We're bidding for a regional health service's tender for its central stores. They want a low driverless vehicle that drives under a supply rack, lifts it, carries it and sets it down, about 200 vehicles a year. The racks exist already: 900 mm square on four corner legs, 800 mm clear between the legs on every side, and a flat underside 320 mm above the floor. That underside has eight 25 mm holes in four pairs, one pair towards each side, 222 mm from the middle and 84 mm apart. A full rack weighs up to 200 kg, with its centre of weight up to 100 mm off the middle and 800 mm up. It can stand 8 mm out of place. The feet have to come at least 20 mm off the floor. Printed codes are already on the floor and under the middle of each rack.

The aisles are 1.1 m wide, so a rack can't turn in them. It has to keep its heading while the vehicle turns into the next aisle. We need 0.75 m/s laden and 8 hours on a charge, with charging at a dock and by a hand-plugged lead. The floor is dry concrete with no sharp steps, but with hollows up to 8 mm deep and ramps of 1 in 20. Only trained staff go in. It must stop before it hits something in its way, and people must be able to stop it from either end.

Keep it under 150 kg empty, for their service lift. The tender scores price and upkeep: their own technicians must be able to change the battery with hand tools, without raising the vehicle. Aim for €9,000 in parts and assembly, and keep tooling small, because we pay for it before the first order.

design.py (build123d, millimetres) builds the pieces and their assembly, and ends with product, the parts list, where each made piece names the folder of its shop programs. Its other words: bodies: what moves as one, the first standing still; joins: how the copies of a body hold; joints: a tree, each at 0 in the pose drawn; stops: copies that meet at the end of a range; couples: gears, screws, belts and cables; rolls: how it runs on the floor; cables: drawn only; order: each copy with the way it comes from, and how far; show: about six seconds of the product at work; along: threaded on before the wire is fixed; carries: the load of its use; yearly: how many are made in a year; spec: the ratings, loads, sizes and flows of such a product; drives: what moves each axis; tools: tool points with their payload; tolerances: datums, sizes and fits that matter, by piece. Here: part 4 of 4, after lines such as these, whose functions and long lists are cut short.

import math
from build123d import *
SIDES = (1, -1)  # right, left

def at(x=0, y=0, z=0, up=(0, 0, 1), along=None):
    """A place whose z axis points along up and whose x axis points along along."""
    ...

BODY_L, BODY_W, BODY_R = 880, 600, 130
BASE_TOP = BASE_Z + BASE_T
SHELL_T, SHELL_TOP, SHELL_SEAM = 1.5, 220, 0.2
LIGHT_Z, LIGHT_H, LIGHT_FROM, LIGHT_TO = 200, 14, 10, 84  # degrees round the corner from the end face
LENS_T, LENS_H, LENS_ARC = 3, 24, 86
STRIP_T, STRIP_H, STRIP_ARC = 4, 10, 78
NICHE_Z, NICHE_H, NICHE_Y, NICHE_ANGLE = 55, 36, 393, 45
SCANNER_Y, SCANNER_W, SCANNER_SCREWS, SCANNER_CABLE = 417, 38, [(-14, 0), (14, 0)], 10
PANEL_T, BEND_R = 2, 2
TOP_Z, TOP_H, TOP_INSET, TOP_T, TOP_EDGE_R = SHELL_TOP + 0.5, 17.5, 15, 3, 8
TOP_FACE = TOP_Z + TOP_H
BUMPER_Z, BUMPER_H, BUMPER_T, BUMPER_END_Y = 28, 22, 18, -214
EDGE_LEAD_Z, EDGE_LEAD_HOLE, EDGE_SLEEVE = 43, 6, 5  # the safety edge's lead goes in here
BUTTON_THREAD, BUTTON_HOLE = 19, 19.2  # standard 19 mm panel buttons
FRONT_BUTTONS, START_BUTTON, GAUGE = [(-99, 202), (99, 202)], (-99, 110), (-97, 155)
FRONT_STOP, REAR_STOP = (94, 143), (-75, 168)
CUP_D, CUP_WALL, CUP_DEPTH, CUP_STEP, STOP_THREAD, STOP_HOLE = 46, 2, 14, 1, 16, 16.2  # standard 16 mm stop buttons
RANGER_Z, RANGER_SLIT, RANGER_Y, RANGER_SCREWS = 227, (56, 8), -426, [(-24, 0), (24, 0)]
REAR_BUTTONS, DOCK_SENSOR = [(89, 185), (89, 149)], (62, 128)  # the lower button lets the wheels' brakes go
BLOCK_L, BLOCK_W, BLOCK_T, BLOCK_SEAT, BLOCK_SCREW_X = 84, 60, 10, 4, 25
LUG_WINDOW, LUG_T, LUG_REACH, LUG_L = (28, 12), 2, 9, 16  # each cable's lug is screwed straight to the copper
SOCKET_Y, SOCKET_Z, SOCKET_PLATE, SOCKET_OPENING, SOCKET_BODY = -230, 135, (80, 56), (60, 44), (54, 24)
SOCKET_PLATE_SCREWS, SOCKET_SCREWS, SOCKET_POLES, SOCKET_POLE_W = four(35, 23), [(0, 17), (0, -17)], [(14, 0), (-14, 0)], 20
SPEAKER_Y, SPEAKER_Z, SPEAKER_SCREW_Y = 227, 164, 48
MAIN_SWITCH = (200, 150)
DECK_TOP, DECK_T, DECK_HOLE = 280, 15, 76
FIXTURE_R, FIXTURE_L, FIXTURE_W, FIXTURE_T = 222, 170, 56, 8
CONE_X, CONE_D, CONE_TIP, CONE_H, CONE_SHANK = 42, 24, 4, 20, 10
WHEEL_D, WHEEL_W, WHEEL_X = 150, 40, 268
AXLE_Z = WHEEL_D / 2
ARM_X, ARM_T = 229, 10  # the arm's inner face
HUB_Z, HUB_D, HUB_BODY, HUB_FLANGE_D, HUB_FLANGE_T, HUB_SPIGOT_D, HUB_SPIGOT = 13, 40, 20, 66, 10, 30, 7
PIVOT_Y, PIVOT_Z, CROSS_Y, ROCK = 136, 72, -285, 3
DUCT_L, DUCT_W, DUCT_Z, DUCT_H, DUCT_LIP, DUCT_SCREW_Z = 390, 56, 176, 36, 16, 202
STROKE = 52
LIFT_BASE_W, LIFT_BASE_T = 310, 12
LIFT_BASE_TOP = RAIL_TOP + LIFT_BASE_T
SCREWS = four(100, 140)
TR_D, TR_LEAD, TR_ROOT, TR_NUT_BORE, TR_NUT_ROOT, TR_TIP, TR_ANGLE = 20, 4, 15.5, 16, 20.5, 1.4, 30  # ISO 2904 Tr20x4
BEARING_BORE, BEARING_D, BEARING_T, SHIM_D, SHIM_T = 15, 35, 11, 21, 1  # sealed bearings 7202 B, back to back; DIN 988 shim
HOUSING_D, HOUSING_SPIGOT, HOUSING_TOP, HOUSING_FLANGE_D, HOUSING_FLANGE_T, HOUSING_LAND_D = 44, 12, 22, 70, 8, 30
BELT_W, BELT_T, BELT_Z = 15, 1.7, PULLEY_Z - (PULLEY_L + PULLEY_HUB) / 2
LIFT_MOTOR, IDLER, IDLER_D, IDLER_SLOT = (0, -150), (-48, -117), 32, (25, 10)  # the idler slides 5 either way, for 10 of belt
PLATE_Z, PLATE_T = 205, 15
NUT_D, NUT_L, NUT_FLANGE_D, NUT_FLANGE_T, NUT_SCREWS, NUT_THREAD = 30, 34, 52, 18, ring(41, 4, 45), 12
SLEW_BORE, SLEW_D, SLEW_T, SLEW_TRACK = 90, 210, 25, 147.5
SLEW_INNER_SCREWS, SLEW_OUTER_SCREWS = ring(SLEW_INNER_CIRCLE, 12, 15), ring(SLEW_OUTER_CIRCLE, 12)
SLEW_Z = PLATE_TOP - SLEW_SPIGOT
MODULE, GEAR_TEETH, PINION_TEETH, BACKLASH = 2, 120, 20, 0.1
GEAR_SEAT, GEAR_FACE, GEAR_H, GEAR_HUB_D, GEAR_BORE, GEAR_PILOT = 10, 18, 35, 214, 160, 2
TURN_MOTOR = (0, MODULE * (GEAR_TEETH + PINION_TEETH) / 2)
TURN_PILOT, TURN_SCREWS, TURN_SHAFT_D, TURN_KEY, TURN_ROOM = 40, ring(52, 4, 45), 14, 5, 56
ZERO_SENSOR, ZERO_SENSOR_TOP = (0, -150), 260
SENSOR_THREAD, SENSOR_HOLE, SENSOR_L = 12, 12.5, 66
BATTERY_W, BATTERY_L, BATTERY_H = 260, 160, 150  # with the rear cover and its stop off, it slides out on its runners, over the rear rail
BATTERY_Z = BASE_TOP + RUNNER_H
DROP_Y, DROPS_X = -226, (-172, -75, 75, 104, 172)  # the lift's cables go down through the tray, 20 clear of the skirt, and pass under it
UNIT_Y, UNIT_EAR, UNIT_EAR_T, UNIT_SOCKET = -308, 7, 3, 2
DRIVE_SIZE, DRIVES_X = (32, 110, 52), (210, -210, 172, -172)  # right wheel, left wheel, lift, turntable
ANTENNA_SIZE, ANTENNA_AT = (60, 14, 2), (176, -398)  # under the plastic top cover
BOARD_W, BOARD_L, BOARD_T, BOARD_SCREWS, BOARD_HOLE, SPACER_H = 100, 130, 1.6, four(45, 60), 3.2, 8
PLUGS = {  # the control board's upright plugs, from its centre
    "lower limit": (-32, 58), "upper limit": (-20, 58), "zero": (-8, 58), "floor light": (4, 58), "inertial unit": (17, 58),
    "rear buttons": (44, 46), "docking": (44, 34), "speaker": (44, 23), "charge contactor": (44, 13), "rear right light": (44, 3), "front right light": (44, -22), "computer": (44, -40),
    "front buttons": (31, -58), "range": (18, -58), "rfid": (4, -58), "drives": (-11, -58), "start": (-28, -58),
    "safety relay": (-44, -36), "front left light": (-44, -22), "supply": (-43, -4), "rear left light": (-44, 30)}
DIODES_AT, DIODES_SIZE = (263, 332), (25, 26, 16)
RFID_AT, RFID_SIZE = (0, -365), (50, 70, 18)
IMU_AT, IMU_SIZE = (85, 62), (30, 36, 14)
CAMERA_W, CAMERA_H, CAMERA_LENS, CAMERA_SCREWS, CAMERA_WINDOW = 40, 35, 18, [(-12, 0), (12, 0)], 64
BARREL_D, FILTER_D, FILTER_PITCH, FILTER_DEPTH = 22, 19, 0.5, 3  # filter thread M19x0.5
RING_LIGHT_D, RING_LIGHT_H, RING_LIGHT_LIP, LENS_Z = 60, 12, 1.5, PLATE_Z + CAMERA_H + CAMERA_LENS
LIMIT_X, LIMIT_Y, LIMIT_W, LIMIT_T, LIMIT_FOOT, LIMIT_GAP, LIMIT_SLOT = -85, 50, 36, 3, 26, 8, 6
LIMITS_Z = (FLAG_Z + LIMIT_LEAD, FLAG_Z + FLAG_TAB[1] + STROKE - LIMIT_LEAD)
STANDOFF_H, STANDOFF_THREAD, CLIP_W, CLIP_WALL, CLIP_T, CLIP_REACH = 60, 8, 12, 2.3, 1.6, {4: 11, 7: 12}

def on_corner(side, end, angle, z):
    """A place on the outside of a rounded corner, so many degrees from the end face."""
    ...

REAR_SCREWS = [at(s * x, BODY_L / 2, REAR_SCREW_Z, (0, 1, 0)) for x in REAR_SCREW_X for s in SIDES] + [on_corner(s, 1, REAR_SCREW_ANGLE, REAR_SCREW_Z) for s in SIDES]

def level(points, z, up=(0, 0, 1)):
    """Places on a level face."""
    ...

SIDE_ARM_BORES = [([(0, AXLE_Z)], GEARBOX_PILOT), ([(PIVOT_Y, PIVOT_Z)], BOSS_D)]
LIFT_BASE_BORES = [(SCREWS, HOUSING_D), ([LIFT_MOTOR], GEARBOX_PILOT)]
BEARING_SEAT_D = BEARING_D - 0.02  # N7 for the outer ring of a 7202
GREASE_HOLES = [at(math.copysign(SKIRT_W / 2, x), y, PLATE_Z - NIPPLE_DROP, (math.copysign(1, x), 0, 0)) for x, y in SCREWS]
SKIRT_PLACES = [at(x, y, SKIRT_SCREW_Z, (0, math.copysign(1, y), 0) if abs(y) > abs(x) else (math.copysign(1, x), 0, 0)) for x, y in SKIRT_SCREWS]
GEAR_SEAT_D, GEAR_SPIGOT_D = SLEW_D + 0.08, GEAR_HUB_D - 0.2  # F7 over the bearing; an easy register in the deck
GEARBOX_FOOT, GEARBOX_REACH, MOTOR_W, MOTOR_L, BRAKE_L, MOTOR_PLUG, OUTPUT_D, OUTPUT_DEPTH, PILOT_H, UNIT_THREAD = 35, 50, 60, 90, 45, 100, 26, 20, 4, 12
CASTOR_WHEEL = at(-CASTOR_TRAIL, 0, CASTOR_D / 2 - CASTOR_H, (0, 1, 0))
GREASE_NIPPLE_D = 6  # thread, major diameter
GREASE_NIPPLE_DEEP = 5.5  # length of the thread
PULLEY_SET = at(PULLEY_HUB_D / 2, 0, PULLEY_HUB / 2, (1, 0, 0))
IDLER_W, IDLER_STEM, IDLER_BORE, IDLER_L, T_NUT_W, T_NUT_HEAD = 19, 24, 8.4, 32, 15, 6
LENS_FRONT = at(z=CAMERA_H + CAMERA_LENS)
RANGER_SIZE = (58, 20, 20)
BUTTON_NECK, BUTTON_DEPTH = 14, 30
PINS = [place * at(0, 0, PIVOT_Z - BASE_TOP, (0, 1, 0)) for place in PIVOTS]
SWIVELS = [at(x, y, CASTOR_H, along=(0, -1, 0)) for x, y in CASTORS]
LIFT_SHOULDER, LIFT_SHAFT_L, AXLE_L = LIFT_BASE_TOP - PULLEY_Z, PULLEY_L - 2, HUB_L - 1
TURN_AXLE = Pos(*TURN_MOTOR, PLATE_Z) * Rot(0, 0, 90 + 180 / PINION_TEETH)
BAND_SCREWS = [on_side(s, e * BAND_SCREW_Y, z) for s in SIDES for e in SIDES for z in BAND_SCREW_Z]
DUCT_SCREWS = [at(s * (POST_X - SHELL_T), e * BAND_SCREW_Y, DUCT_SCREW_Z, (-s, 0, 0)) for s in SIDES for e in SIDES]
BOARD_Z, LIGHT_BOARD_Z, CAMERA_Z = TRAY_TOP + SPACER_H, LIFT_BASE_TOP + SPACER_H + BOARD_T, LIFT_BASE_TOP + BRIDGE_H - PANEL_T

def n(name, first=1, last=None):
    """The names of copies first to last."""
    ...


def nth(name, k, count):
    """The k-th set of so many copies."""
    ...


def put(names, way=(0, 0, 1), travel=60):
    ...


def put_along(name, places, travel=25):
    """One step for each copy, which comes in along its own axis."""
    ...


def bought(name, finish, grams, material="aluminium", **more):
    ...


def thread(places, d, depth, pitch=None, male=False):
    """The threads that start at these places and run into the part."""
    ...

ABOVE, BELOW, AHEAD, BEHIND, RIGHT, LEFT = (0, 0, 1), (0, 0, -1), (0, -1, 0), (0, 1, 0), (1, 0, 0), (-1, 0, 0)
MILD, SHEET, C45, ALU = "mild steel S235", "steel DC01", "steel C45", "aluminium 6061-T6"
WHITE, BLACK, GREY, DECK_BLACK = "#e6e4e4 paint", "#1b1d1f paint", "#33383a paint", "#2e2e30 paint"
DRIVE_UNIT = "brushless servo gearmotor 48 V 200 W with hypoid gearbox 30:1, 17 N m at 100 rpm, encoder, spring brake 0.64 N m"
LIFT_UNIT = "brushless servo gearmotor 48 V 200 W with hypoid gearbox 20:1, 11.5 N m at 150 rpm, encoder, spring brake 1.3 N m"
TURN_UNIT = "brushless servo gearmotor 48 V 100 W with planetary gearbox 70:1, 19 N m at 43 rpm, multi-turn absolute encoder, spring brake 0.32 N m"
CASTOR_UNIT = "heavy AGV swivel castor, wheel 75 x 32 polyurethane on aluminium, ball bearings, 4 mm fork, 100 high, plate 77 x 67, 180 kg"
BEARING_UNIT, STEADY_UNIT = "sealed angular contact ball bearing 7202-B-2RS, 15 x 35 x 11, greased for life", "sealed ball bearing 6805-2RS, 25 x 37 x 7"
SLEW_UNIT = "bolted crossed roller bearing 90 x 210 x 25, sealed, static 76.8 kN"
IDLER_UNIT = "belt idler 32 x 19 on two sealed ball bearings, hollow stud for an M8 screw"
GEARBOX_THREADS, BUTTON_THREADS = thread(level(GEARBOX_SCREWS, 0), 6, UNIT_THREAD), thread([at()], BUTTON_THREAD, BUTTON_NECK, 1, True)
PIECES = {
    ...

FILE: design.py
    "Pivot circlip": bought("shaft circlip DIN 471 16 x 1, groove 15.2 x 1.1", "blackened steel", 1, "spring steel", flexible=True),
    "Castor plate": bought(CASTOR_UNIT, "zinc steel", 210, "steel"),
    "Castor fork": bought(CASTOR_UNIT, "blackened steel", 330, "steel"),
    "Castor wheel": bought(CASTOR_UNIT, "#a5622d plastic", 270, "polyurethane"),
    "Right drive gearmotor": bought(DRIVE_UNIT, GREY, 3000, threads=GEARBOX_THREADS),
    "Left drive gearmotor": bought(DRIVE_UNIT, GREY, 3000, threads=GEARBOX_THREADS),
    "Drive shaft": bought(DRIVE_UNIT, "steel", 200, "steel", threads=thread([at(z=HUB_Z + AXLE_L)], 6, UNIT_THREAD + 4)),
    "Lift gearmotor": bought(LIFT_UNIT, GREY, 3000, threads=GEARBOX_THREADS),
    "Lift motor shaft": bought(LIFT_UNIT, "steel", 170, "steel"),
    "Turn gearmotor": bought(TURN_UNIT, GREY, 1400, threads=thread(level(TURN_SCREWS, 0), 5, UNIT_THREAD)),
    "Turn motor shaft": bought(TURN_UNIT, "steel", 80, "steel"),
    "Wheel key": bought("parallel key DIN 6885 A 6 x 6 x 25", "steel", 7, C45),
    "Pulley key": bought("parallel key DIN 6885 A 5 x 5 x 22", "steel", 4, C45),
    "Pinion key": bought("parallel key DIN 6885 A 5 x 5 x 22", "steel", 4, C45),
    "Pulley washer": bought("heavy washer DIN 7349 M10, 25 x 4, zinc steel", "zinc steel", 13, "steel"),
    "Top cover washer": bought("heavy washer DIN 7349 M4, 12 x 1.6, zinc steel", "zinc steel", 1, "steel"),
    "Angular bearing outer ring": bought(BEARING_UNIT, "ground steel", 21, "bearing steel 100Cr6"),
    "Angular bearing inner ring": bought(BEARING_UNIT, "ground steel", 25, "bearing steel 100Cr6"),
    "Bearing shim": bought("shim ring 15 x 21 x 1, steel, DIN 988", "steel", 1.3, "steel"),
    "Pinion bearing outer ring": bought(STEADY_UNIT, "ground steel", 10, "bearing steel 100Cr6"),
    "Pinion bearing inner ring": bought(STEADY_UNIT, "ground steel", 12, "bearing steel 100Cr6"),
    "Grease nipple": bought("grease nipple M6, DIN 71412 A, straight", "zinc steel", 3.1, "zinc steel", threads=thread([at()], GREASE_NIPPLE_D, GREASE_NIPPLE_DEEP, male=True)),
    "Skirt grommet": bought("rubber grommet, blind, for a 16 mm hole, 16 x 12, 1.5 mm panel", "black rubber", 1.5, "rubber", flexible=True),
    "Tray grommet": bought("rubber grommet for a 16 mm hole, 16 x 12, 2 mm panel", "black rubber", 1.4, "rubber", flexible=True),
    "Pulley": bought("timing pulley HTD 5M, 40 teeth, 15 mm belt, bore 15, keyway", "aluminium", 176, threads=thread([PULLEY_SET], 5, 10)),
    "Lift belt": bought("timing belt HTD 5M, 15 wide, endless, 1270 long, 254 teeth", "black rubber", 65, "rubber", flexible=True),
    "Idler stud": bought(IDLER_UNIT, "steel", 55, "steel"),
    "Idler nut": bought("T-slot nut DIN 508 M8 for a 10 mm slot", "blackened steel", 13, "steel", threads=thread([at(z=T_NUT_HEAD)], 8, 2 * T_NUT_HEAD)),
    "Idler roller": bought(IDLER_UNIT, "steel", 60, "steel"),
    "Linear ball bush": bought("round-flange linear ball bush LMF20UU, 20 x 32 x 42, 882 N", "ground steel", 180, "bearing steel"),
    "Slewing bearing inner ring": bought(SLEW_UNIT, "ground steel", 1859, "bearing steel", threads=thread(level(SLEW_INNER_SCREWS, SLEW_T), 8, SLEW_T)),
    "Slewing bearing outer ring": bought(SLEW_UNIT, "ground steel", 3041, "bearing steel"),
    "Proximity switch": bought("inductive proximity switch M12x1, 4 mm, NPN, 24 V", "chrome", 25, "brass", threads=thread([at()], SENSOR_THREAD, SENSOR_L - 6, 1, True)),
    "Docking sensor": bought("photoelectric docking sensor M12x1, NPN, 24 V", "black plastic", 15, "PBT", threads=thread([at()], SENSOR_THREAD, 30, 1, True)),
    **dict.fromkeys(("Sensor nut", "Sensor lock nut"), bought("hex lock nut M12x1, 15 across flats, 2.5 high", "chrome", 2, "brass", threads=thread([at(z=2.5)], SENSOR_THREAD, 2.5, 1))),
    "Emergency stop nut": bought("hex lock nut M16x1, 19 across flats, 2.5 high", "chrome", 2, "brass", threads=thread([at(z=2.5)], STOP_THREAD, 2.5, 1)),
    "Button nut": bought("hex lock nut M19x1, 22 across flats, 2.5 high", "chrome", 3, "brass", threads=thread([at(z=2.5)], BUTTON_THREAD, 2.5, 1)),
    "Board spacer": bought("aluminium spacer M3, 6 x 8", "aluminium", 0.5),
    "Cable standoff": bought("male-female hexagon standoff M5 x 60 + 8, 8 across flats, steel", "zinc steel", 25, "steel",
                             threads=thread([at()], 5, STANDOFF_THREAD, male=True) + thread([at(z=STANDOFF_H)], 5, UNIT_THREAD)),
    "Motor cable clip": bought("rubber-lined cable clamp DIN 3016 for a 7 mm cable, M5", "zinc steel", 5.5, "steel"),
    "Signal cable clip": bought("rubber-lined cable clamp DIN 3016 for a 4 mm cable, M5", "zinc steel", 4.5, "steel"),
    "Cable lug": bought("tubular cable lug 6 mm2, M4, bent 90 degrees, tinned", "zinc steel", 4, "copper"),
    "Code camera": bought("QR code reading camera 24 V 3 W, Ethernet", "black plastic", 110, threads=thread(level(CAMERA_SCREWS, 0, BELOW), 3, 8) + thread([LENS_FRONT], FILTER_D, FILTER_DEPTH + 1, FILTER_PITCH)),
    "Ring light": bought("LED ring light 24 V 2 W, white, 60 x 12, for a filter thread M19x0.5", "white plastic", 45, threads=thread([at()], FILTER_D, FILTER_DEPTH, FILTER_PITCH, True)),
    "Inertial unit": bought("inertial measurement unit 24 V 1 W, CAN", "#b03020 paint", 40),
    "RFID reader": bought("RFID reader 13.56 MHz 24 V 2 W, CAN", "black plastic", 90, "ABS"),
    "Contactor": bought("DC contactor 100 A 80 V, coil 24 V 4 W", "black plastic", 190, "PBT"),
    "Main fuse": bought("two-way fuse holder with 40 A and 5 A fuses, 58 V", "black plastic", 45, "PA6"),
    "Charge fuse": bought("fuse holder with 25 A 58 V fuse", "black plastic", 40, "PA6"),
    "Charge diodes": bought("dual blocking diode module 2 x 60 A 100 V, common cathode, insulated base", "black plastic", 35, "PBT"),
    "Battery": bought("lithium iron phosphate battery 48 V 20 Ah 960 Wh, with handle, BMS protection, thermistor, CAN and remote switch input", "#27508c paint", 10000, "steel"),
    "Servo drive": bought("servo drive 48 V, 10 A, 25 A peak, CAN, safe torque off, 24 V logic supply, brake output with release input", "#22262a paint", 260),
    "Navigation computer": bought("fanless navigation computer 24 V 12 W, Wi-Fi, Ethernet, CAN, RS485", "#9aa0a6 paint", 420),
    "Wi-Fi antenna": bought("flat Wi-Fi antenna 2.4 and 5 GHz, self-adhesive, with coaxial lead", "black plastic", 3, "PC"),
    "Converter": bought("DC-DC converter 48 V to 24 V, 5 A, fused", "aluminium", 260),
    "Safety relay": bought("configurable two-channel safety relay 24 V 2 W, with inputs for stop buttons, a safety edge, two laser fields and an interlock", "#e0b520 plastic", 170, "PA6"),
    "Bus terminal block": bought("two-pole bus terminal block 63 A, with four ways fused 20 A 58 V", "grey plastic", 90, "PA6"),
    "Safety edge": bought("contact safety edge 22 x 18, self-adhesive, 8.2 kohm, trips at 3 mm", "black rubber", 290, "rubber EPDM"),
    "LED strip": bought("silicone LED strip 24 V 2 W, white, self-adhesive", "white plastic", 10, "silicone"),
    "Laser scanner": bought("2D laser obstacle scanner 24 V 2 W, 12 m, with switched slow and stop field outputs", "black plastic", 45, "PC", threads=thread(level(SCANNER_SCREWS, 0), 3, 8)),
    "Laser range sensor": bought("solid-state laser obstacle sensor 24 V 1 W, 2 m, view 120 x 50 degrees aimed 15 down, with switched slow and stop field outputs", "#6f7a80 plastic", 35, "PC", threads=thread(level(RANGER_SCREWS, 0), 3, 8)),
    "Speaker": bought("voice alarm speaker 24 V 3 W", "black plastic", 70, "ABS", threads=thread(level([(e * SPEAKER_SCREW_Y, 0) for e in SIDES], 0), 3, 8)),
    "Charge socket": bought("two-pole panel socket 50 A for a charging lead, with a pilot contact that the plug opens", "#c9ccce plastic", 45, "PC", threads=thread(level(SOCKET_SCREWS, 0), 3, 8)),
    "Emergency stop button": bought("emergency stop switch, M16x1 body, 30 mm mushroom, twist to release, 2 NC", "#c0202a plastic", 20, "PA6", threads=thread([at()], STOP_THREAD, 12, 1, True)),
    "Push button": bought("metal push button 19 mm, 1 NO, 24 V", "chrome", 22, "stainless steel", threads=BUTTON_THREADS),
    "Start button": bought("metal push button 19 mm, 1 NO, green ring light 24 V", "#a8dcc0 paint", 22, "stainless steel", threads=BUTTON_THREADS),
    "Main switch": bought("latching push switch 19 mm, red, 60 V 3 A", "#8c1a22 plastic", 20, "PA6", threads=BUTTON_THREADS),
    "Charge gauge": bought("battery charge gauge 48 V, 19 mm stud", "#3b3438 plastic", 20, "PC", threads=BUTTON_THREADS),
    "Touch screen": bought("4.3 inch touch screen 24 V 4 W, RS485", "#3f5556 plastic", 220, "ABS"),
}


def castor_copies(k):
    return n("Castor pad", k) + n("Castor plate", k) + nth("Castor screw", k, 4) + nth("Castor nut", k, 4)


def castor_steps(k):
    return [put(n("Castor plate", k) + n("Castor fork", k) + n("Castor wheel", k), BELOW, 40), put(nth("Castor screw", k, 4), ABOVE, 30),
            *[{"put": nth("Castor nut", 2 * k - (s > 0), 2), "path": [[0, 0, -14], [25 * s, 0, 0]]} for s in SIDES]]


def rocker_steps(k, arm, castors, out, pads=()):
    """Welds a rocker, bushes it, pins it into its clevis and hangs its castors."""
    back = tuple(-v for v in out)
    return [put([arm]), put(n("Rocker boss", k), out), *[put([pad], BELOW, 30) for pad in (*[f"Castor pad-{c}" for c in castors], *pads)],
            put(n("Rocker bush", 2 * k - 1), out, 30), put(n("Rocker bush", 2 * k), back, 30), put(n("Clevis", k), BELOW, 60),
            put(n("Pivot pin", k), back, 80), put(n("Pivot circlip", k), out, 10), *[step for c in castors for step in castor_steps(c)]]


def drive_steps(k, motor, out):
    return [put([motor, f"Drive shaft-{k}"], tuple(-v for v in out), 70), put(nth("Drive gearmotor screw", k, 4), out, 30), put(n("Wheel key", k), AHEAD, 10),
            put(n("Wheel hub", k), out, 50), put(n("Hub retainer", k), out, 10), put(n("Hub screw, thread lock", k), out, 25),
            {"group": f"wheel {k}", "steps": [put(n("Drive wheel", k)), {"put": n("Tyre", k), "in_place": "poured"}]}, put([f"@wheel {k}"], out),  # the tyre is moulded on
            put(nth("Wheel screw, thread lock", k, 6), out, 25)]


def hinge(name, on, place, **more):
    return {"name": name, "type": "hinge", "on": on, "moves": name, "at": list(place.position), "axis": [round(v, 6) for v in Plane(place).z_dir], **more}


HANDS = ((1, "right", "Right drive gearmotor-1", RIGHT), (2, "left", "Left drive gearmotor-1", LEFT))
CASTOR_CARRIERS = ("right rocker", "left rocker", "cross rocker", "cross rocker")
BODIES = {
    "frame": ["Base plate-1"],
    **{f"{hand} rocker": [*n("Side rocker arm", k), *n("Rocker boss", k), *nth("Rocker bush", k, 2), motor, *nth("Drive gearmotor screw", k, 4), *castor_copies(k)] for k, hand, motor, _ in HANDS},
    **{f"{hand} wheel": [f"{name}-{k}" for name in ("Drive shaft", "Wheel key", "Wheel hub", "Hub retainer", "Hub screw, thread lock", "Drive wheel", "Tyre")] + nth("Wheel screw, thread lock", k, 6) for k, hand, *_ in HANDS},
    "cross rocker": ["Cross rocker arm-1", "Rocker boss-3", *n("Stop pad", 1, 2), *nth("Rocker bush", 3, 2), *castor_copies(3), *castor_copies(4)],
    **{f"castor swivel {k}": n("Castor fork", k) for k in range(1, 5)},
    **{f"castor wheel {k}": n("Castor wheel", k) for k in range(1, 5)},
    **{f"lead screw {k}": [f"{name}-{k}" for name in ("Lead screw", "Angular bearing inner ring", "Bearing shim", "Pulley key", "Pulley", "Pulley washer", "Bearing lock nut", "Nut retainer", "Retainer screw, thread lock")] + n("Angular bearing inner ring", k + 4) for k in range(1, 5)},
    "lift motor": ["Lift motor shaft-1", "Pulley key-5", "Pulley-5", "Pulley set screw, thread lock-1"],
    "idler": ["Idler roller-1"],
    "lift": ["Lift plate-1", *n("Lift nut", 1, 4), *n("Lift nut screw", 1, 16), *n("Linear ball bush", 1, 2), *n("Ball bush screw", 1, 8), *n("Skirt half", 1, 2), *n("Skirt screw, thread lock", 1, 8),
             *n("Grease nipple", 1, 4), *n("Skirt grommet", 1, 4), "Pinion yoke-1", "Pinion bearing outer ring-1", *n("Yoke dowel", 1, 2), *n("Yoke screw", 1, 4), "Ring light-1",
             "Slewing bearing inner ring-1", *n("Slewing bearing screw", 1, 12), "Turn gearmotor-1", *n("Turn gearmotor screw", 1, 4),
             "Limit flag-1", "Proximity switch-3", "Sensor nut-3", "Sensor lock nut-3", "Camera tray-1", *n("Lift plate bracket screw, thread lock", 1, 4), "Code camera-2", *n("Camera screw, thread lock", 3, 4)],
    "pinion": ["Turn motor shaft-1", "Pinion key-1", "Pinion-1", "Pinion set screw, thread lock-1", "Pinion bearing inner ring-1"],
    "turntable": ["Deck-1", "Slewing bearing outer ring-1", "Ring gear-1", *n("Ring gear screw", 1, 12), *n("Deck screw", 1, 8), "Zero target screw-1", "Centre plate-1", *n("Centre plate screw", 1, 8),
                  "Deck window-1", *n("Window screw, nylon patch", 1, 4), *n("Fixture plate", 1, 4), *n("Locating cone", 1, 8), *n("Fixture screw", 1, 32)],
}
JOINS = [
    # MIG fillet welds, stitched on the frame
    *[[name, "Base plate-1", "weld"] for name in n("Long rail", 1, 2) + n("Cross rail", 1, 2) + n("Gusset", 1, 4) + n("Cover post", 1, 8) + n("Rear rail")],
    *[[cross, rail, "weld"] for cross in n("Cross rail", 1, 2) for rail in n("Long rail", 1, 2)],
    *[[f"Gusset-{k}", rail, "weld"] for k, rail in enumerate(("Cross rail-1", "Cross rail-1", "Long rail-1", "Long rail-2"), 1)],
    *[[name, f"Side rocker arm-{k}", "weld"] for k in (1, 2) for name in n("Rocker boss", k) + n("Castor pad", k)],
    *[[name, "Cross rocker arm-1", "weld"] for name in n("Rocker boss", 3) + n("Castor pad", 3, 4) + n("Stop pad", 1, 2)],
    # TIG welds on the covers and panels
    ["Scanner niche-1", "Rear cover-1", "weld"], ["Rear sill-1", "Rear cover-1", "weld"], ["Rear sill-1", "Scanner niche-1", "weld"], *[[tab, "Front cover-1", "weld"] for tab in n("Cover tab", 1, 4)],
    ["Stop cup-1", "Control panel-1", "weld"], ["Stop cup-2", "Charge panel-1", "weld"], ["Camera shroud-1", "Inspection cover-1", "weld"],
    # the clinch nuts go in before the sheet is coated
    *[[nut, sheet, "press"] for sheet, nuts in (("Front cover-1", n("Cover clinch nut", 1, 8)), ("Rear cover-1", n("Cover clinch nut", 9, 12)), ("Control panel-1", n("Screen clinch nut", 1, 4)),
                                                ("Electrical tray-1", n("Unit clinch nut", 1, 16) + n("Board clinch nut", 1, 4))) for nut in nuts],
    *[[bush, f"Rocker boss-{k}", "press"] for k in (1, 2, 3) for bush in nth("Rocker bush", k, 2)],
    *[[f"Angular bearing outer ring-{k + lower}", f"Bearing housing-{k}", "press"] for k in range(1, 5) for lower in (0, 4)],
    *[[cone, f"Fixture plate-{k}", "press"] for k in range(1, 5) for cone in nth("Locating cone", k, 2)],
    *[[dowel, plate, "press"] for plate, dowels in (("Base plate-1", n("Clevis dowel", 1, 6)), ("Lift plate-1", n("Yoke dowel", 1, 2))) for dowel in dowels],
    *[[f"Guide post-{k}", f"Guide pedestal-{k}", "press"] for k in (1, 2)], ["Pinion bearing outer ring-1", "Pinion yoke-1", "press"],
    *[[grommet, "Electrical tray-1", "snap"] for grommet in n("Tray grommet", 1, 5)],
    *[[grommet, f"Skirt half-{k}", "snap"] for k in (1, 2) for grommet in nth("Skirt grommet", k, 2)],
    *[[f"Tyre-{k}", f"Drive wheel-{k}", "overmould"] for k in (1, 2)],
    *[[f"Stop buffer-{k}", f"Guide pedestal-{k}", "glue"] for k in (1, 2)],
    *[[f"Light lens-{k}", "Front cover-1" if k < 3 else "Rear cover-1", "glue"] for k in range(1, 5)],  # acrylic foam tape
    *[[f"LED strip-{k}", f"Light lens-{k}", "glue"] for k in range(1, 5)],
    ["Safety edge-1", "Front cover-1", "glue"], ["Battery pad-1", "Cross rail-2", "glue"], ["Battery pad-2", "Battery stop-1", "glue"], ["Wi-Fi antenna-1", "Top cover-1", "glue"],
]
JOINTS = [
    *[hinge(name, "frame", pin, range=[-ROCK, ROCK], holds_by="load") for name, pin in zip(CASTOR_CARRIERS, PINS)],
    *[hinge(f"{hand} wheel", f"{hand} rocker", at(s * WHEEL_X, 0, AXLE_Z, RIGHT)) for hand, s in (("right", 1), ("left", -1))],
    *[hinge(f"castor swivel {k}", carrier, swivel) for k, (carrier, swivel) in enumerate(zip(CASTOR_CARRIERS, SWIVELS), 1)],
    *[hinge(f"castor wheel {k}", f"castor swivel {k}", swivel * CASTOR_WHEEL) for k, swivel in enumerate(SWIVELS, 1)],
    {"name": "lift", "type": "slide", "on": "frame", "moves": "lift", "at": [0, 0, PLATE_Z], "axis": ABOVE, "range": [0, STROKE]},
    *[hinge(f"lead screw {k}", "frame", place) for k, place in enumerate(level(SCREWS, LIFT_BASE_TOP), 1)],
    hinge("lift motor", "frame", at(*LIFT_MOTOR, LIFT_BASE_TOP)),
    hinge("idler", "frame", at(*IDLER, BELT_Z)),
    hinge("turntable", "lift", at(z=SLEW_Z + SLEW_T / 2)),
    hinge("pinion", "lift", at(*TURN_MOTOR, PLATE_Z)),
]
COUPLES = [
    *[{"follows": f"lead screw {k}", "drive": "lift", "ratio": -360 / TR_LEAD, "between": [f"Lead screw-{k}", f"Lift nut-{k}"]} for k in range(1, 5)],
    {"follows": "lift motor", "drive": "lead screw 4", "between": ["Pulley-5", "Pulley-4"], "belt": "Lift belt-1"},
    {"follows": "idler", "drive": "lift motor", "between": ["Idler roller-1", "Pulley-5"], "belt": "Lift belt-1", "crossed": True},
    {"follows": "pinion", "drive": "turntable", "ratio": -GEAR_TEETH / PINION_TEETH, "between": ["Pinion-1", "Ring gear-1"]},
]
STOPS = [
    *[{"joint": f"{hand} rocker", "at": out[0] * way * ROCK, "between": [f"Side rocker arm-{k}", buffer]} for k, hand, _, out in HANDS for way, buffer in zip(SIDES, nth("Rocker buffer", k, 2))],
    *[{"joint": "cross rocker", "at": way * ROCK, "between": [pad, buffer]} for way, pad, buffer in zip(SIDES, n("Stop pad", 1, 2), nth("Rocker buffer", 3, 2))],
    {"joint": "lift", "at": 0, "between": ["Linear ball bush-1", "Stop buffer-1"]},
    {"joint": "lift", "at": STROKE, "between": ["Lift nut-1", "Nut retainer-1"]},
]
ORDER = [
    put(["Base plate-1"]), put(n("Long rail", 1, 2)), put(n("Cross rail", 1, 2)), put(n("Gusset", 1, 4)), put(n("Cover post", 1, 8)), put(["Rear rail-1"]),
    put(n("Clevis dowel", 1, 6), ABOVE, 15), put(n("Rocker buffer", 5, 6), ABOVE, 15), put(n("Battery runner", 1, 2)), put(n("Runner screw, nylon patch", 1, 4), ABOVE, 30), put(["Battery pad-1"], BEHIND, 20),
    *[step for k, hand, motor, out in HANDS for step in (
        {"group": f"{hand} drive", "steps": rocker_steps(k, f"Side rocker arm-{k}", [k], out) + drive_steps(k, motor, out)}, put([f"@{hand} drive"], ABOVE, 250))],
    {"group": "front axle", "steps": rocker_steps(3, "Cross rocker arm-1", [3, 4], BEHIND, n("Stop pad", 1, 2))}, put(["@front axle"], ABOVE, 250), put(n("Clevis screw", 1, 12), ABOVE, 70),
    *[step for k in (1, 2) for step in (
        {"group": f"keeper {k}", "steps": [put(n("Rocker keeper", k)), put(n("Rocker buffer", 2 * k - 1), ABOVE, 15), put(n("Rocker buffer", 2 * k), BELOW, 15)]}, put([f"@keeper {k}"], AHEAD, 55))],
    put(n("Keeper screw, thread lock", 1, 4), BELOW, 25),
    put(["RFID reader-1", "Main fuse-1", "Charge fuse-1", "Charge diodes-1", *n("Contactor", 1, 2)]), put(n("Base unit screw, nylon patch", 1, 12), ABOVE, 20),
    put(n("Cable tray", 1, 2), ABOVE, 70), *put_along("Cable tray screw, thread lock", DUCT_SCREWS, 15),
    {"group": "lift base", "steps": [
        put(["Lift base-1"]), put(n("Bearing housing", 1, 4)), put(n("Housing screw", 1, 16), ABOVE, 30),
        put(n("Angular bearing outer ring", 1, 4) + n("Angular bearing inner ring", 1, 4), ABOVE, 30), put(n("Angular bearing outer ring", 5, 8) + n("Angular bearing inner ring", 5, 8), BELOW, 30),
        put(n("Lead screw", 1, 4), ABOVE, 100), put(["Lift gearmotor-1", "Lift motor shaft-1"]), put(n("Lift gearmotor screw", 1, 4), BELOW, 30),
        *[step for k in (1, 2) for step in (
            {"group": f"guide {k}", "steps": [put(n("Guide pedestal", k)), put(n("Guide post", k), ABOVE, 80), put(n("Stop buffer", k), ABOVE, 110)]}, put([f"@guide {k}"], ABOVE, 20))],
        put(n("Pedestal screw, thread lock", 1, 4), ABOVE, 35),
        put(n("Bearing shim", 1, 4), BELOW), put(["Pulley key-1", "Pulley key-4"], RIGHT, 10), put(n("Pulley key", 2, 3), LEFT, 10),
        put(n("Pulley key", 5), AHEAD, 10), put(n("Pulley", 1, 5), BELOW), put(["Pulley set screw, thread lock-1"], AHEAD, 15),
        put(n("Pulley washer", 1, 4), BELOW, 25), put(n("Bearing lock nut", 1, 4), BELOW, 25),
        put(["Idler stud-1", "Idler roller-1"], BELOW, 40), put(["Idler nut-1"], ABOVE, 15), put(["Idler screw, nylon patch-1"], BELOW, 60),
        put(n("Board spacer", 1, 4), ABOVE, 15), put(["Light board-1"], ABOVE, 20), put(n("Board screw", 1, 4), ABOVE, 25),
        {"group": "floor camera", "steps": [put(["Camera bridge-1"]), put(["Code camera-1"], BELOW, 80), put(n("Camera screw, thread lock", 1, 2), ABOVE, 15)]}, put(["@floor camera"], ABOVE, 40),
        put(n("Camera bridge screw, thread lock", 1, 2), ABOVE, 20), put(["Inertial unit-1", "Limit bracket-1"], ABOVE, 20), put(n("Inertial unit screw, thread lock", 1, 2) + n("Limit bracket screw, thread lock", 1, 2), ABOVE, 20),
        put(n("Proximity switch", 1, 2), AHEAD, 15), put(n("Sensor nut", 1, 2), BEHIND, 12), put(n("Sensor lock nut", 1, 2), AHEAD, 58),
        put(n("Cable standoff", 1, 3), ABOVE, 15), put(["Motor cable clip-1", *n("Signal cable clip", 1, 2)], ABOVE, 15), put(n("Cable clip screw, thread lock", 1, 3), ABOVE, 20),
        *[{**put(n("Lift nut", k), ABOVE, STROKE + NUT_L + TR_LEAD), "lead": TR_LEAD, "at": [x, y, PLATE_Z]} for k, (x, y) in enumerate(SCREWS, 1)],
        put(["Grease nipple-1", "Grease nipple-4"], RIGHT, 15), put(n("Grease nipple", 2, 3), LEFT, 15), put(n("Nut retainer", 1, 4), ABOVE, 10), put(n("Retainer screw, thread lock", 1, 4), ABOVE, 25)]},
    put(["@lift base"], ABOVE, 250), put(n("Lift base screw", 1, 8), ABOVE, 30),
    {"group": "lift plate", "steps": [
        put(["Lift plate-1"]), put(n("Yoke dowel", 1, 2), ABOVE, 15), put(n("Linear ball bush", 1, 2), BELOW, 20), put(n("Ball bush screw", 1, 8), BELOW, 40),
        put(["Turn gearmotor-1", "Turn motor shaft-1"], BELOW), put(n("Turn gearmotor screw", 1, 4), ABOVE, 35), put(["Pinion key-1"], tuple(Plane(TURN_AXLE).x_dir), 6),
        put(["Pinion-1"]), put(["Pinion set screw, thread lock-1"], tuple(Plane(TURN_AXLE).x_dir), 15),
        {"group": "slewing ring", "steps": [put(["Slewing bearing inner ring-1", "Slewing bearing outer ring-1"]), put(["Ring gear-1"]), put(n("Ring gear screw", 1, 12), BELOW, 45)]},
        put(["@slewing ring"]), put(n("Slewing bearing screw", 1, 12), BELOW, 35),
        {"group": "yoke", "steps": [put(["Pinion yoke-1"]), put(["Pinion bearing outer ring-1", "Pinion bearing inner ring-1"], BELOW, 45)]}, put(["@yoke"]), put(n("Yoke screw", 1, 4), BELOW, 40),
        {"group": "deck camera", "steps": [put(["Camera tray-1"]), put(["Code camera-2"], ABOVE, 20), put(n("Camera screw, thread lock", 3, 4), BELOW, 15), put(["Ring light-1"], ABOVE, 25)]},
        put(["@deck camera"], BELOW, 70), put(["Limit flag-1"], BELOW, 20), put(n("Lift plate bracket screw, thread lock", 1, 4), BELOW, 20),
        put(["Proximity switch-3"], ABOVE, 30), put(["Sensor nut-3"], ABOVE, 50), put(["Sensor lock nut-3"], BELOW, 20),
        put(["Skirt half-1"], BEHIND, 210), put(["Skirt half-2"], AHEAD, 210), *put_along("Skirt screw, thread lock", SKIRT_PLACES, 15), *put_along("Skirt grommet", GREASE_HOLES, 10)]},
    put(["@lift plate"], ABOVE, 230), put(n("Pedestal screw, thread lock", 5, 8), ABOVE, 185),
    put(n("Lift nut screw", 1, 16), ABOVE, 50),  # with no belt on, each lead screw is first turned until its nut bears on the plate
    {"put": ["Lift belt-1"], "in_place": "wound"},  # looped on from below, it locks the nuts level: one tooth is 0.1 of height
    {"group": "inspection cover", "steps": [put(["Inspection cover-1"]), put(["Camera shroud-1"], ABOVE, 10)]}, put(["@inspection cover"], BELOW, 90), put(n("Inspection cover screw, nylon patch", 1, 8), BELOW, 15),
    {"group": "electrics", "steps": [
        put(["Electrical tray-1"]), put(n("Unit clinch nut", 1, 16) + n("Board clinch nut", 1, 4), BELOW, 10), put(n("Tray grommet", 1, 5), ABOVE, 10),
        put([*n("Servo drive", 1, 4), "Navigation computer-1", "Converter-1", "Safety relay-1", "Bus terminal block-1"], ABOVE, 20), put(n("Tray unit screw, thread lock", 1, 16), ABOVE, 20),
        put(n("Board spacer", 5, 8), ABOVE, 15), put(["Control board-1"], ABOVE, 20), put(n("Board screw", 5, 8), ABOVE, 25)]},
    put(["@electrics"], ABOVE, 230), put(n("Tray screw, thread lock", 1, 4), ABOVE, 20),
    put(["Battery strap-1"], ABOVE, 160), put(n("Battery strap screw, thread lock", 1, 2), ABOVE, 25),
    put(["Side panel-1"], RIGHT, 20), put(["Side panel-2"], LEFT, 20),
    {"group": "front cover", "steps": [
        put(["Front cover-1"]), put(n("Cover tab", 1, 2), BEHIND, 10), put(["Cover tab-3"], LEFT, 10), put(["Cover tab-4"], RIGHT, 10),
        put(n("Cover clinch nut", 1, 4), BEHIND, 10), put(n("Cover clinch nut", 5, 8), LEFT, 10), put(n("Light lens", 1, 2), BEHIND, 20), put(n("LED strip", 1, 2), BEHIND, 20),
        {"put": ["Safety edge-1"], "in_place": "wound"}]},  # bent round the cover and stuck on
    put(["@front cover"], AHEAD, 450), put(n("Front cover screw, nylon patch", 1, 4), BELOW, 20),
    {"group": "socket", "steps": [put(["Socket plate-1"]), put(["Charge socket-1"], LEFT, 15), put(n("Socket screw", 1, 2), RIGHT, 15)]}, put(["@socket"], RIGHT, 40), put(n("Socket screw", 3, 6), RIGHT, 15),
    {"group": "top cover", "steps": [put(["Top cover-1"]), put(["Wi-Fi antenna-1"], BELOW, 20)]}, put(["@top cover"], ABOVE, 70),
    put(n("Top cover washer", 1, 8), ABOVE, 10), put(n("Top cover screw, nylon patch", 1, 8), ABOVE, 20),
    put(["Battery-1"], BEHIND, 260), {"group": "battery stop", "steps": [put(["Battery stop-1"]), put(["Battery pad-2"], AHEAD, 20)]},
    put(["@battery stop"], BEHIND, 90), put(n("Battery stop screw, nylon patch", 1, 2), BEHIND, 25),
    {"group": "rear cover", "steps": [
        put(["Rear cover-1"]), put(["Rear sill-1"], BELOW, 30), put(["Scanner niche-1"], AHEAD, 80), put(n("Cover clinch nut", 9, 12), AHEAD, 10), put(n("Light lens", 3, 4), AHEAD, 20), put(n("LED strip", 3, 4), AHEAD, 20),
        put(["Laser scanner-1"], BEHIND, 50), put(n("Scanner screw", 1, 2), ABOVE, 15), put(["Speaker-1"], LEFT, 20), put(n("Speaker screw", 1, 2), RIGHT, 15),
        put(["Main switch-1"], LEFT, 40), put(["Button nut-7"], RIGHT, 40)]}, put(["@rear cover"], BEHIND, 450),
    *put_along("Side screw, thread lock", BAND_SCREWS), *put_along("Rear screw, thread lock", REAR_SCREWS),
    {"group": "control panel", "steps": [
        put(["Control panel-1"]), put(["Stop cup-1"], BEHIND, 20), put(n("Screen clinch nut", 1, 4), BEHIND, 10), put(["Emergency stop button-1", *n("Push button", 1, 2), "Start button-1", "Charge gauge-1", "Touch screen-1"], AHEAD),
        put(["Emergency stop nut-1", *n("Button nut", 1, 2), *n("Button nut", 5, 6)], BEHIND, 40), put(n("Screen clamp", 1, 2), AHEAD, 15), put(n("Screen clamp screw", 1, 4), AHEAD, 25),
        put(["Laser range sensor-1"], BEHIND, 40), put(n("Range sensor screw", 1, 2), ABOVE, 15)]}, put(["@control panel"], AHEAD, 80), put(n("Panel screw", 1, 4), AHEAD, 15),
    {"group": "charge panel", "steps": [
        put(["Charge panel-1"]), put(["Stop cup-2"], AHEAD, 20), put(["Emergency stop button-2", *n("Push button", 3, 4), "Docking sensor-1"], BEHIND),
        put(["Emergency stop nut-2", *n("Button nut", 3, 4), "Sensor lock nut-4"], AHEAD, 40), put(["Contact block-1"], AHEAD, 20), put(n("Contact block screw", 1, 2), BEHIND, 20),
        put(n("Charging contact", 1, 2), BEHIND, 20), put(n("Contact fixing screw", 1, 4), AHEAD, 20), put(n("Cable lug", 1, 2), AHEAD, 20), put(n("Contact terminal screw", 1, 2), AHEAD, 25)]},
    put(["@charge panel"], BEHIND, 80), put(n("Panel screw", 5, 8), BEHIND, 15),
    {"group": "deck", "steps": [put(["Deck-1"]), put(["Zero target screw-1", "Deck window-1"], BELOW, 15), put(n("Window screw, nylon patch", 1, 4), BELOW, 15)]},
    put(["@deck"]), put(n("Deck screw", 1, 8), ABOVE, 35),
    put(["Centre plate-1"], ABOVE, 20), put(n("Centre plate screw", 1, 8), ABOVE, 20),
    *[step for k in range(1, 5) for step in ({"group": f"fixture {k}", "steps": [put(n("Fixture plate", k)), put(nth("Locating cone", k, 2), ABOVE, 15)]}, put([f"@fixture {k}"], ABOVE, 20))],
    put(n("Fixture screw", 1, 32), ABOVE, 25),
]


def cable(d, colour, *runs):
    """A cable from the corners of its way, which it rounds at over three diameters. A run that starts with a body's name rides on
    that body; between two runs the cable hangs free."""
    through = []
    for run in runs:
        body, corners = (run[0], run[1:]) if isinstance(run[0], str) else ("frame", run)
        corners = [Vector(*corner) for corner in corners]
        ways = [(b - a).normalized() for a, b in zip(corners, corners[1:])]
        stations = [(corners[0], ways[0])]
        for corner, before, after in zip(corners[1:], ways, ways[1:]):
            reach = CABLE_BEND * d * math.tan(math.radians(before.get_angle(after) / 2))
            stations += [(corner - before * reach, before), (corner + after * reach, after)]
        through += [[body, [round(v, 1) for v in point], [round(v, 3) for v in way]] for point, way in stations + [(corners[-1], ways[-1])]]
    return {"d": d, "finish": f"{colour} rubber", "through": through}

def from_plug(name, z):
    """Straight up from a plug of the control board, as far as z."""
    x, y = PLUGS[name]
    return [(x, UNIT_Y + y, BOARD_Z + BOARD_T), (x, UNIT_Y + y, z)]


def drop(x, top, low):
    """Down through a grommet of the electrical tray."""
    return [(x, DROP_Y, top), (x, DROP_Y, low)]


def feed(x, z):
    """From the bus block's end to the servo drive at x, ahead of the grommets."""
    side, y = math.copysign(1, x), -233 if abs(x) < max(DRIVES_X) else -228.5
    return [(side * 43, y, z), (side * 50, y, z), (side * 64, y - 8, z), (x, y - 8, z), (x, UNIT_REAR, z)]


def along_tray(x, d, z):
    """Down from the height z into a cable tray, and rearward along its floor."""
    floor = DUCT_Z + SHELL_T + d / 2
    return [(x, -DUCT_L / 2, z), (x, 60 - DUCT_L / 2, floor), (x, DUCT_L / 2 + 20, floor)]


def into_strip(side, end, angle, reach):
    """Along its tangent into the end of a corner's LED strip."""
    tip = on_corner(side, end, angle, LIGHT_Z) * Pos(0, 0, -SHELL_T - LENS_T - STRIP_T / 2)
    outward = side * end * math.copysign(reach, (LIGHT_FROM + LIGHT_TO) / 2 - angle)
    return [tuple((tip * Pos(0, -outward, 0)).position), tuple(tip.position)]


CABLE_BEND = 3.1
UNIT_REAR, UNIT_FRONT = (UNIT_Y + e * (DRIVE_SIZE[1] / 2 - UNIT_SOCKET) for e in SIDES)
STRIP_INNER, STRIP_OUTER = ((LIGHT_FROM + LIGHT_TO - e * STRIP_ARC) / 2 for e in SIDES)
PLUG_Z, LUG_BACK = BATTERY_Z + BATTERY_H + 7, BODY_L / 2 - BLOCK_SEAT - LUG_L
DIODES_TOP = BASE_TOP + DIODES_SIZE[2]
CLIP_Z = {d: LIFT_BASE_TOP + STANDOFF_H + CLIP_WALL + d / 2 for d in CLIP_REACH}
BUTTON_BACK, STOP_BACK = BODY_L / 2 + PANEL_T - BUTTON_DEPTH, BODY_L / 2 + PANEL_T - CUP_DEPTH - BUTTON_DEPTH
# Rails
#   48 V, 40 A: battery (BMS; the main switch is on its remote input) > main fuse > main contactor > bus block, 6 mm2 each pole
#   48 V, 4 x 20 A: from the bus block each servo drive has a fuse and a 2.5 mm2 pair of its own
#   48 V, 3 A: the holder's 5 A fuse > converter and charge gauge, ahead of the contactor, so that a stop leaves the controls alive
#   24 V, 5 A: converter > the drives' logic, encoders and brakes (2 x 0.75 mm2), and > control board > computer, safety relay, sensors,
#     lights, speaker and the charge contactor's coil
#   48 V, 20 A charge: contacts > charge contactor > one blocking diode, side socket > the other; both > charge fuse > battery.
#     Current only flows inward, so the bars and the socket are dead, whatever the docking sensor sees
# Motors: each has its own servo drive (10 A, 25 A peak; the motors draw 5.5 A, 16 A peak) and one hybrid cable for phases, encoder and brake
# Stop circuit: both stop buttons (two channels each), the safety edge, the stop field of each laser sensor and the side socket's pilot contact
#   > safety relay > main contactor coil and the drives' safe torque off; all four brakes fall in, and the start button resets the relay. The leading laser
#   slows it to 0.1 m/s at 1200 mm and stops it at 500; at that creep the fields shrink for docking, and it stops within 8 mm of the edge's touch.
#   The lasers are obstacle sensors of this vehicle's size, not rated safety scanners
# Brake release: while it is held, the lower rear button gives 24 V to both wheel drives' release inputs, also during a stop, so that
#   the vehicle can be rolled by hand; with a flat battery, a lead in the side socket feeds it
# Control board: inputs from both lift limits, the turntable's zero, the front laser's slow field, the docking sensor and the buttons; CAN to the drives,
#   the inertial unit, the RFID reader and the computer. Computer: both cameras (the deck's feeds its ring light), the laser scanner,
#   the battery's CAN (charge, current, temperature), the touch screen and the antenna.
#   With a rack up, it holds both wheel drives to 0.1 m/s whenever the rear leads
# The cable ties that hold the harness in its trays are left off
CABLES = [
    # battery, fuse, contactor and bus, along the left tray
    cable(6, "red", [(-113, 344, PLUG_Z), (-222, 344, PLUG_Z), (-222, 342, 64)]),
    cable(6, "red", [(-222, 354, 64), (-222, 354, 130), (-182, 354, 130), (-182, 354, 104)]),
    cable(6, "red", [(-30, -222, 192), (-30, -222, 222), (-222, -222, 222), *along_tray(-222, 6, 222), (-182, 336, 180.5), (-182, 336, 104)]),
    cable(6, "black", [(-18, -232, 192), (-18, -232, 222), (-230, -232, 222), *along_tray(-230, 6, 222), (-200, 290, PLUG_Z), (-160, 334, PLUG_Z), (-113, 334, PLUG_Z)]),
    cable(3, "black", [(-270, *MAIN_SWITCH), (-200, *MAIN_SWITCH), (-150, 316, PLUG_Z), (-8, 316, PLUG_Z), (-8, 328, PLUG_Z)]),
    cable(3, "purple", [(124, UNIT_REAR, 194), (124, -214, 194), (218, -214, 194), *along_tray(218, 3, 194), (150, 316, PLUG_Z), (8, 316, PLUG_Z), (8, 328, PLUG_Z)]),
    *[cable(4, colour, feed(x, z)) for x in DRIVES_X for colour, z in (("red", 186), ("black", 181))],
    # converter, the drives' 24 V and the gauge
    cable(5, "black", [(-86, UNIT_FRONT, 190), (-86, -386, 190), (-172, -386, 190), (-172, UNIT_FRONT, 190)]),
    cable(5, "black", [(-78, UNIT_FRONT, 180), (-78, -382, 180), (164, -382, 180), (164, UNIT_FRONT, 180)]),
    *[cable(5, "black", [(s * 174, UNIT_FRONT, 182), (s * 174, -382, 182), (s * 210, -382, 182), (s * 210, UNIT_FRONT, 182)]) for s in SIDES],
    cable(3, "red", [(-92, UNIT_REAR, 194), (-92, -240, 194), (-120, -240, 230), (-237, -240, 230), *along_tray(-237, 3, 230), (-222, 327, 179), (-222, 327, 64)]),
    cable(3, "black", [(-76, UNIT_REAR, 194), (-76, -236, 194), (-60, -236, 204), (-38, -236, 204), (-38, -236, 192)]),
    cable(4, "red", [*from_plug("supply", 214), (-70, -382, 214), (-70, -382, 188), (-70, UNIT_FRONT, 188)]),
    cable(3, "black", [(-97, UNIT_FRONT, 184), (-97, -395, 184), (-97, -395, GAUGE[1]), (-97, -BUTTON_BACK, GAUGE[1])]),
    # motors
    *[cable(7, "orange", [(s * 208, UNIT_REAR, 203), (s * 208, -215, 203)], [f"{hand} rocker", (s * 189, -100, 150), (s * 189, -100, 135)]) for s, hand in zip(SIDES, ("right", "left"))],
    cable(7, "orange", [(172, UNIT_REAR, 203), *drop(172, 203, 145), (110, -250, 132), (60, -250, 132)]),
    cable(7, "orange", [(-172, UNIT_REAR, 203), *drop(-172, 203, 142), (-166, -100, CLIP_Z[7]), (-166, 86, CLIP_Z[7]), (-124, 86, CLIP_Z[7])], ["lift", (-28, 86, 125), (0, 86, 125), (0, 111, 125)]),
    # stop circuit
    cable(4, "yellow", [(-136, UNIT_REAR, 213), (-136, -240, 213), (-243, -240, 213), *along_tray(-243, 4, 213), (-243, 260, 168), (-160, 300, 168), (-160, 382, 168), (REAR_STOP[0], 382, 168), (REAR_STOP[0], STOP_BACK, 168)]),
    cable(3, "yellow", [(-136, UNIT_REAR, 194), (-136, -244, 194), (-249, -244, 194), *along_tray(-249, 3, 194), (-249, 312, 150), (-208, 330, 130), (-208, 330, 70), (-196, 332, 70)]),
    cable(4, "yellow", [(-127, UNIT_FRONT, 182), (-127, -395, 182), (-127, -380, 143), (FRONT_STOP[0], -380, 143), (FRONT_STOP[0], -STOP_BACK, 143)]),
    cable(3, "yellow", [(-137, UNIT_FRONT, 182), (-137, -400, 182), (-137, -410, EDGE_LEAD_Z), (0, -410, EDGE_LEAD_Z), (0, EDGE_SLEEVE - BODY_L / 2, EDGE_LEAD_Z)]),
    cable(4, "grey", [*from_plug("safety relay", 222), (-127, -380, 222), (-127, -380, 196), (-127, UNIT_FRONT, 196)]),
    cable(3, "yellow", [(-132, UNIT_FRONT, 209), (-132, -402, 209), (-132, -402, 229), (-18, -402, 229), (-18, RANGER_Y + RANGER_SIZE[1] / 2, 229)]),
    cable(3, "yellow", [(-127, UNIT_REAR, 207), (-127, -236, 208), (-262, -236, 210), *along_tray(-262, 3, 210), (-154, 300, 150), (-154, SCANNER_Y, 108), (-2.5, SCANNER_Y, 108), (-2.5, SCANNER_Y, NICHE_Z + NICHE_H)]),
    cable(3, "yellow", [(-127, UNIT_REAR, 217), (-127, -243, 217), (-100, -243, 224), (267, -243, 224), (267, SOCKET_Y, SOCKET_Z), (278, SOCKET_Y, SOCKET_Z)]),
    # brake release
    cable(3, "white", [(218, UNIT_REAR, 208), (218, -226, 208), (266, -226, 208), *along_tray(266, 3, 208), (208, 330, 170), (198, 398, 149), (89, 398, 149), (89, BUTTON_BACK, 149)]),
    # CAN, safe torque off and brake release, from drive to drive
    cable(3, "purple", [*from_plug("drives", 229), (-164, -378, 229), (-164, -378, 208), (-164, UNIT_FRONT, 208)]),
    cable(3, "yellow", [(-137, UNIT_FRONT, 198), (-137, -374, 198), (-164, -374, 198), (-164, UNIT_FRONT, 198)]),
    *[cable(4, "purple", [(s * 178, UNIT_FRONT, 200), (s * 178, -378, 200), (s * 208, -378, 200), (s * 208, UNIT_FRONT, 200)]) for s in SIDES],
    cable(4, "purple", [(-210, UNIT_FRONT, 214), (-210, -390, 214), (210, -390, 214), (210, UNIT_FRONT, 214)]),
    # charging
    cable(5, "red", [(LUG_REACH, LUG_BACK, 183.5), (LUG_REACH, 385, 183.5), (182, 385, 183.5), (182, 354, 140), (182, 354, 104)]),
    cable(5, "red", [(182, 336, 104), (182, 336, 130), (256, 326, 130), (256, 326, DIODES_TOP)]),
    cable(5, "red", [(263, 339, DIODES_TOP), (263, 339, 90), (222, 330, 90), (222, 330, 64)]),
    cable(5, "red", [(222, 352, 64), (222, 352, PLUG_Z), (150, 344, PLUG_Z), (113, 344, PLUG_Z)]),
    cable(5, "black", [(-LUG_REACH, LUG_BACK, 152.5), (-LUG_REACH, 385, 152.5), (-LUG_REACH, 385, PLUG_Z), (95, 385, PLUG_Z), (95, 350, PLUG_Z)]),
    cable(5, "red", [(278, -216, SOCKET_Z), (255, -216, SOCKET_Z), (255, -216, 180), (255, 260, 180), (270, 326, 130), (270, 326, DIODES_TOP)]),
    cable(5, "black", [(278, -244, SOCKET_Z), (261, -244, SOCKET_Z), (261, -244, 180), (261, 250, 180), (240, 300, 212), (150, 333, PLUG_Z), (113, 333, PLUG_Z)]),
    # signals to the rear, along the right tray
    cable(3, "black", [*from_plug("rear right light", 218), (140, -244, 218), (249, -244, 218), *along_tray(249, 3, 218), (249, 232, 200), (293, 262, 200), *into_strip(1, 1, STRIP_OUTER, 25)]),
    cable(3, "black", [*from_plug("rear left light", 229), (-80, -248, 229), (-256, -248, 229), *along_tray(-256, 3, 229), (-262, 250, 200), *into_strip(-1, 1, STRIP_OUTER, 25)]),
    cable(3, "black", [*from_plug("speaker", 218), (100, -236, 218), (239, -236, 218), *along_tray(239, 3, 218), (239, 240, SPEAKER_Z), (278.5, 240, SPEAKER_Z)]),
    cable(3, "black", [*from_plug("charge contactor", 218), (120, -240, 218), (244, -240, 218), *along_tray(244, 3, 218), (240, 280, 160), (208, 326, 120), (208, 326, 70), (196, 331, 70)]),
    cable(3, "grey", [*from_plug("docking", 218), (82, -232, 218), (234, -232, 218), *along_tray(234, 3, 218), (212, 330, 165), (200, 396, 128), (DOCK_SENSOR[0], 396, 128), (DOCK_SENSOR[0], BUTTON_BACK, 128)]),
    cable(3, "grey", [*from_plug("rear buttons", 218), (66, -228, 218), (229, -228, 218), *along_tray(229, 3, 218), (204, 330, 179), (196, 398, 189), (89, 398, 189), (89, BUTTON_BACK, 189)]),
    cable(4, "blue", [(135, UNIT_REAR, 194), (135, -219, 194), (222, -219, 194), *along_tray(222, 4, 194), (160, 300, 150), (154, SCANNER_Y, 110), (2, SCANNER_Y, 110), (2, SCANNER_Y, NICHE_Z + NICHE_H)]),
    # on the lift base, and in loops to the lift plate
    cable(3, "grey", [*from_plug("lower limit", 208), *drop(-79, 208, 125), (-70, -190, 125), (-70, -80, 125), (LIMIT_X, -40, LIMITS_Z[0]), (LIMIT_X, LIMIT_Y + LIMIT_GAP - SENSOR_L, LIMITS_Z[0])]),
    cable(3, "grey", [*from_plug("upper limit", 213), *drop(-75.5, 213, 140), (-65, -100, 140), (LIMIT_X, -40, LIMITS_Z[1]), (LIMIT_X, LIMIT_Y + LIMIT_GAP - SENSOR_L, LIMITS_Z[1])]),
    cable(4, "grey", [*from_plug("zero", 203), *drop(-71.5, 203, 152), (-44, -206, CLIP_Z[4]), (-44, -174, CLIP_Z[4])], ["lift", (-44, -100, 140), (-44, -84, 140), (0, -84, 140), (0, -84, 178), (*ZERO_SENSOR, 178), (*ZERO_SENSOR, ZERO_SENSOR_TOP - SENSOR_L)]),
    cable(3, "black", [*from_plug("floor light", 208), *drop(73, 208, 118), (60, -190, 118), (58, -60, 118), (15, -30, 118), (15, -30, LIGHT_BOARD_Z)]),
    cable(3, "purple", [*from_plug("inertial unit", 212), *drop(77, 212, 124), (66, -190, 124), (66, -60, 124), (IMU_AT[0], 10, 102), (IMU_AT[0], 46, 102)]),
    cable(4, "blue", [(101.5, UNIT_REAR, 194), *drop(101.5, 194, 142), (74, -190, 142), (66, -70, 142), (0, -60, 142), (0, -CAMERA_W / 2, 142)]),
    cable(4, "blue", [(106.5, UNIT_REAR, 194), *drop(106.5, 194, 151), (74, -170, CLIP_Z[4]), (74, -84, CLIP_Z[4])], ["lift", (33, -34, 140), (33, -34, 176), (0, 0, 182), (0, 0, PLATE_Z)]),
    cable(2, "black", ["lift", (27, 0, LENS_Z + RING_LIGHT_LIP - RING_LIGHT_H), (27, 0, 228), (CAMERA_W / 2, 0, 228)]),
    # control panel and front corners
    cable(4, "grey", [*from_plug("computer", 200), (54, -380, 200), (80, -380, 194), (80, UNIT_FRONT, 194)]),
    cable(2, "black", [(136, UNIT_FRONT, 198), (136, -374, 198), (156, -382, 222), (156, ANTENNA_AT[1], 222), (156, ANTENNA_AT[1], TOP_FACE - TOP_T - ANTENNA_SIZE[2])]),
    cable(4, "grey", [(125, UNIT_FRONT, 190), (125, -394, 190), (125, -394, 112), (30, -394, 112), (30, -BUTTON_BACK, 112)]),
    cable(3, "grey", [*from_plug("range", 208), (18, -398, 208), (18, -398, 229), (18, RANGER_Y + RANGER_SIZE[1] / 2, 229)]),
    cable(3, "grey", [*from_plug("front buttons", 206), (31, -396, 206), (103, -396, 206), (103, -BUTTON_BACK, 206)]),
    cable(3, "grey", [(95, -BUTTON_BACK, 199), (95, -401, 199), (-95, -401, 199), (-95, -BUTTON_BACK, 199)]),
    cable(3, "grey", [*from_plug("start", 194), (-80, -394, 194), (-80, -394, START_BUTTON[1]), (START_BUTTON[0], -394, START_BUTTON[1]), (START_BUTTON[0], -BUTTON_BACK, START_BUTTON[1])]),
    cable(3, "purple", [*from_plug("rfid", 194), (4, -396, 194), (4, -396, 90), (4, RFID_AT[1], 80), (4, RFID_AT[1], BASE_TOP + RFID_SIZE[2])]),
    *[cable(3, "black", [*from_plug(f"front {hand} light", 226), (s * 120, -400, 226), *into_strip(s, -1, STRIP_INNER, 30)]) for s, hand in zip(SIDES, ("right", "left"))],
]
PAYLOAD, TOP_SPEED = 200, 750  # kg, mm/s

product = {
    "name": "Low-profile lifting AGV, 200 kg",
    "yearly": 200,
    "pieces": PIECES,
    "bodies": BODIES,
    "joins": JOINS,
    "joints": JOINTS,
    "couples": COUPLES,
    "stops": STOPS,
    "rolls": {"along": AHEAD, "wheels": [["right wheel", "Tyre-1"], ["left wheel", "Tyre-2"], *[[f"castor wheel {k}", f"Castor wheel-{k}"] for k in range(1, 5)]]},
    "drives": [  # the lift's figures are newtons at the deck, after belt and screws
        *[{"joint": f"{hand} wheel", "by": [motor, f"Drive shaft-{k}"], "rated": 17, "peak": 45, "speed": round(math.degrees(TOP_SPEED / AXLE_Z)), "brake": True} for k, hand, motor, _ in HANDS],
        {"joint": "lift", "by": ["Lift gearmotor-1", "Lift motor shaft-1"], "rated": 3300, "peak": 5000, "speed": 10, "brake": True},
        {"joint": "turntable", "by": ["Turn gearmotor-1", "Turn motor shaft-1"], "rated": 100, "peak": 200, "speed": 43, "brake": True},
    ],
    "tools": [{"on": "Deck-1", "at": [0, 0, DECK_TOP], "payload_kg": PAYLOAD}],
    "carries": [{"on": n("Locating cone", 1, 8), "newtons": round(9.81 * PAYLOAD)}],
    "tolerances": {
        "Bearing housing": {"general": "ISO 2768-mK", "features": [{"at": [0, 0, z], "d": BEARING_SEAT_D, "size": "JS7", "position": 0.03, "ra": 1.6} for z in (HOUSING_TOP - BEARING_T / 2, BEARING_T / 2 - HOUSING_SPIGOT)]},
        **{piece: {"general": "ISO 2768-mK", "features": [{"at": [*point, t / 2], "d": d, "size": "H7", "ra": 1.6} for points, d in bores for point in points]}
           for piece, t, bores in (("Side rocker arm", ARM_T, SIDE_ARM_BORES), ("Lift base", LIFT_BASE_T, LIFT_BASE_BORES), ("Lift plate", PLATE_T, [([TURN_MOTOR], TURN_PILOT)]))},
        "Ring gear": {"general": "ISO 2768-mK", "features": [{"at": [0, 0, GEAR_SEAT / 2], "d": GEAR_SEAT_D, "size": "JS7", "ra": 1.6}]},
    },
    "cables": CABLES,
    "order": ORDER,
    "show": [
        {"move": {"roll": 500}, "seconds": 1.5},
        {"light": True, "seconds": 0.3},
        {"move": {"lift": STROKE}, "seconds": 1.5},
        {"move": {"turntable": 180}, "seconds": 2},
        {"move": {"roll": 1000}, "seconds": 1.2},
        {"move": {"lift": 0}, "seconds": 1.2},
    ],
    "spec": {"grams": 135000, "size": [BODY_W + 2 * BUMPER_T, None, DECK_TOP + FIXTURE_T + CONE_H], "volts": 48, "watts": 110, "run_hours": 8},
}
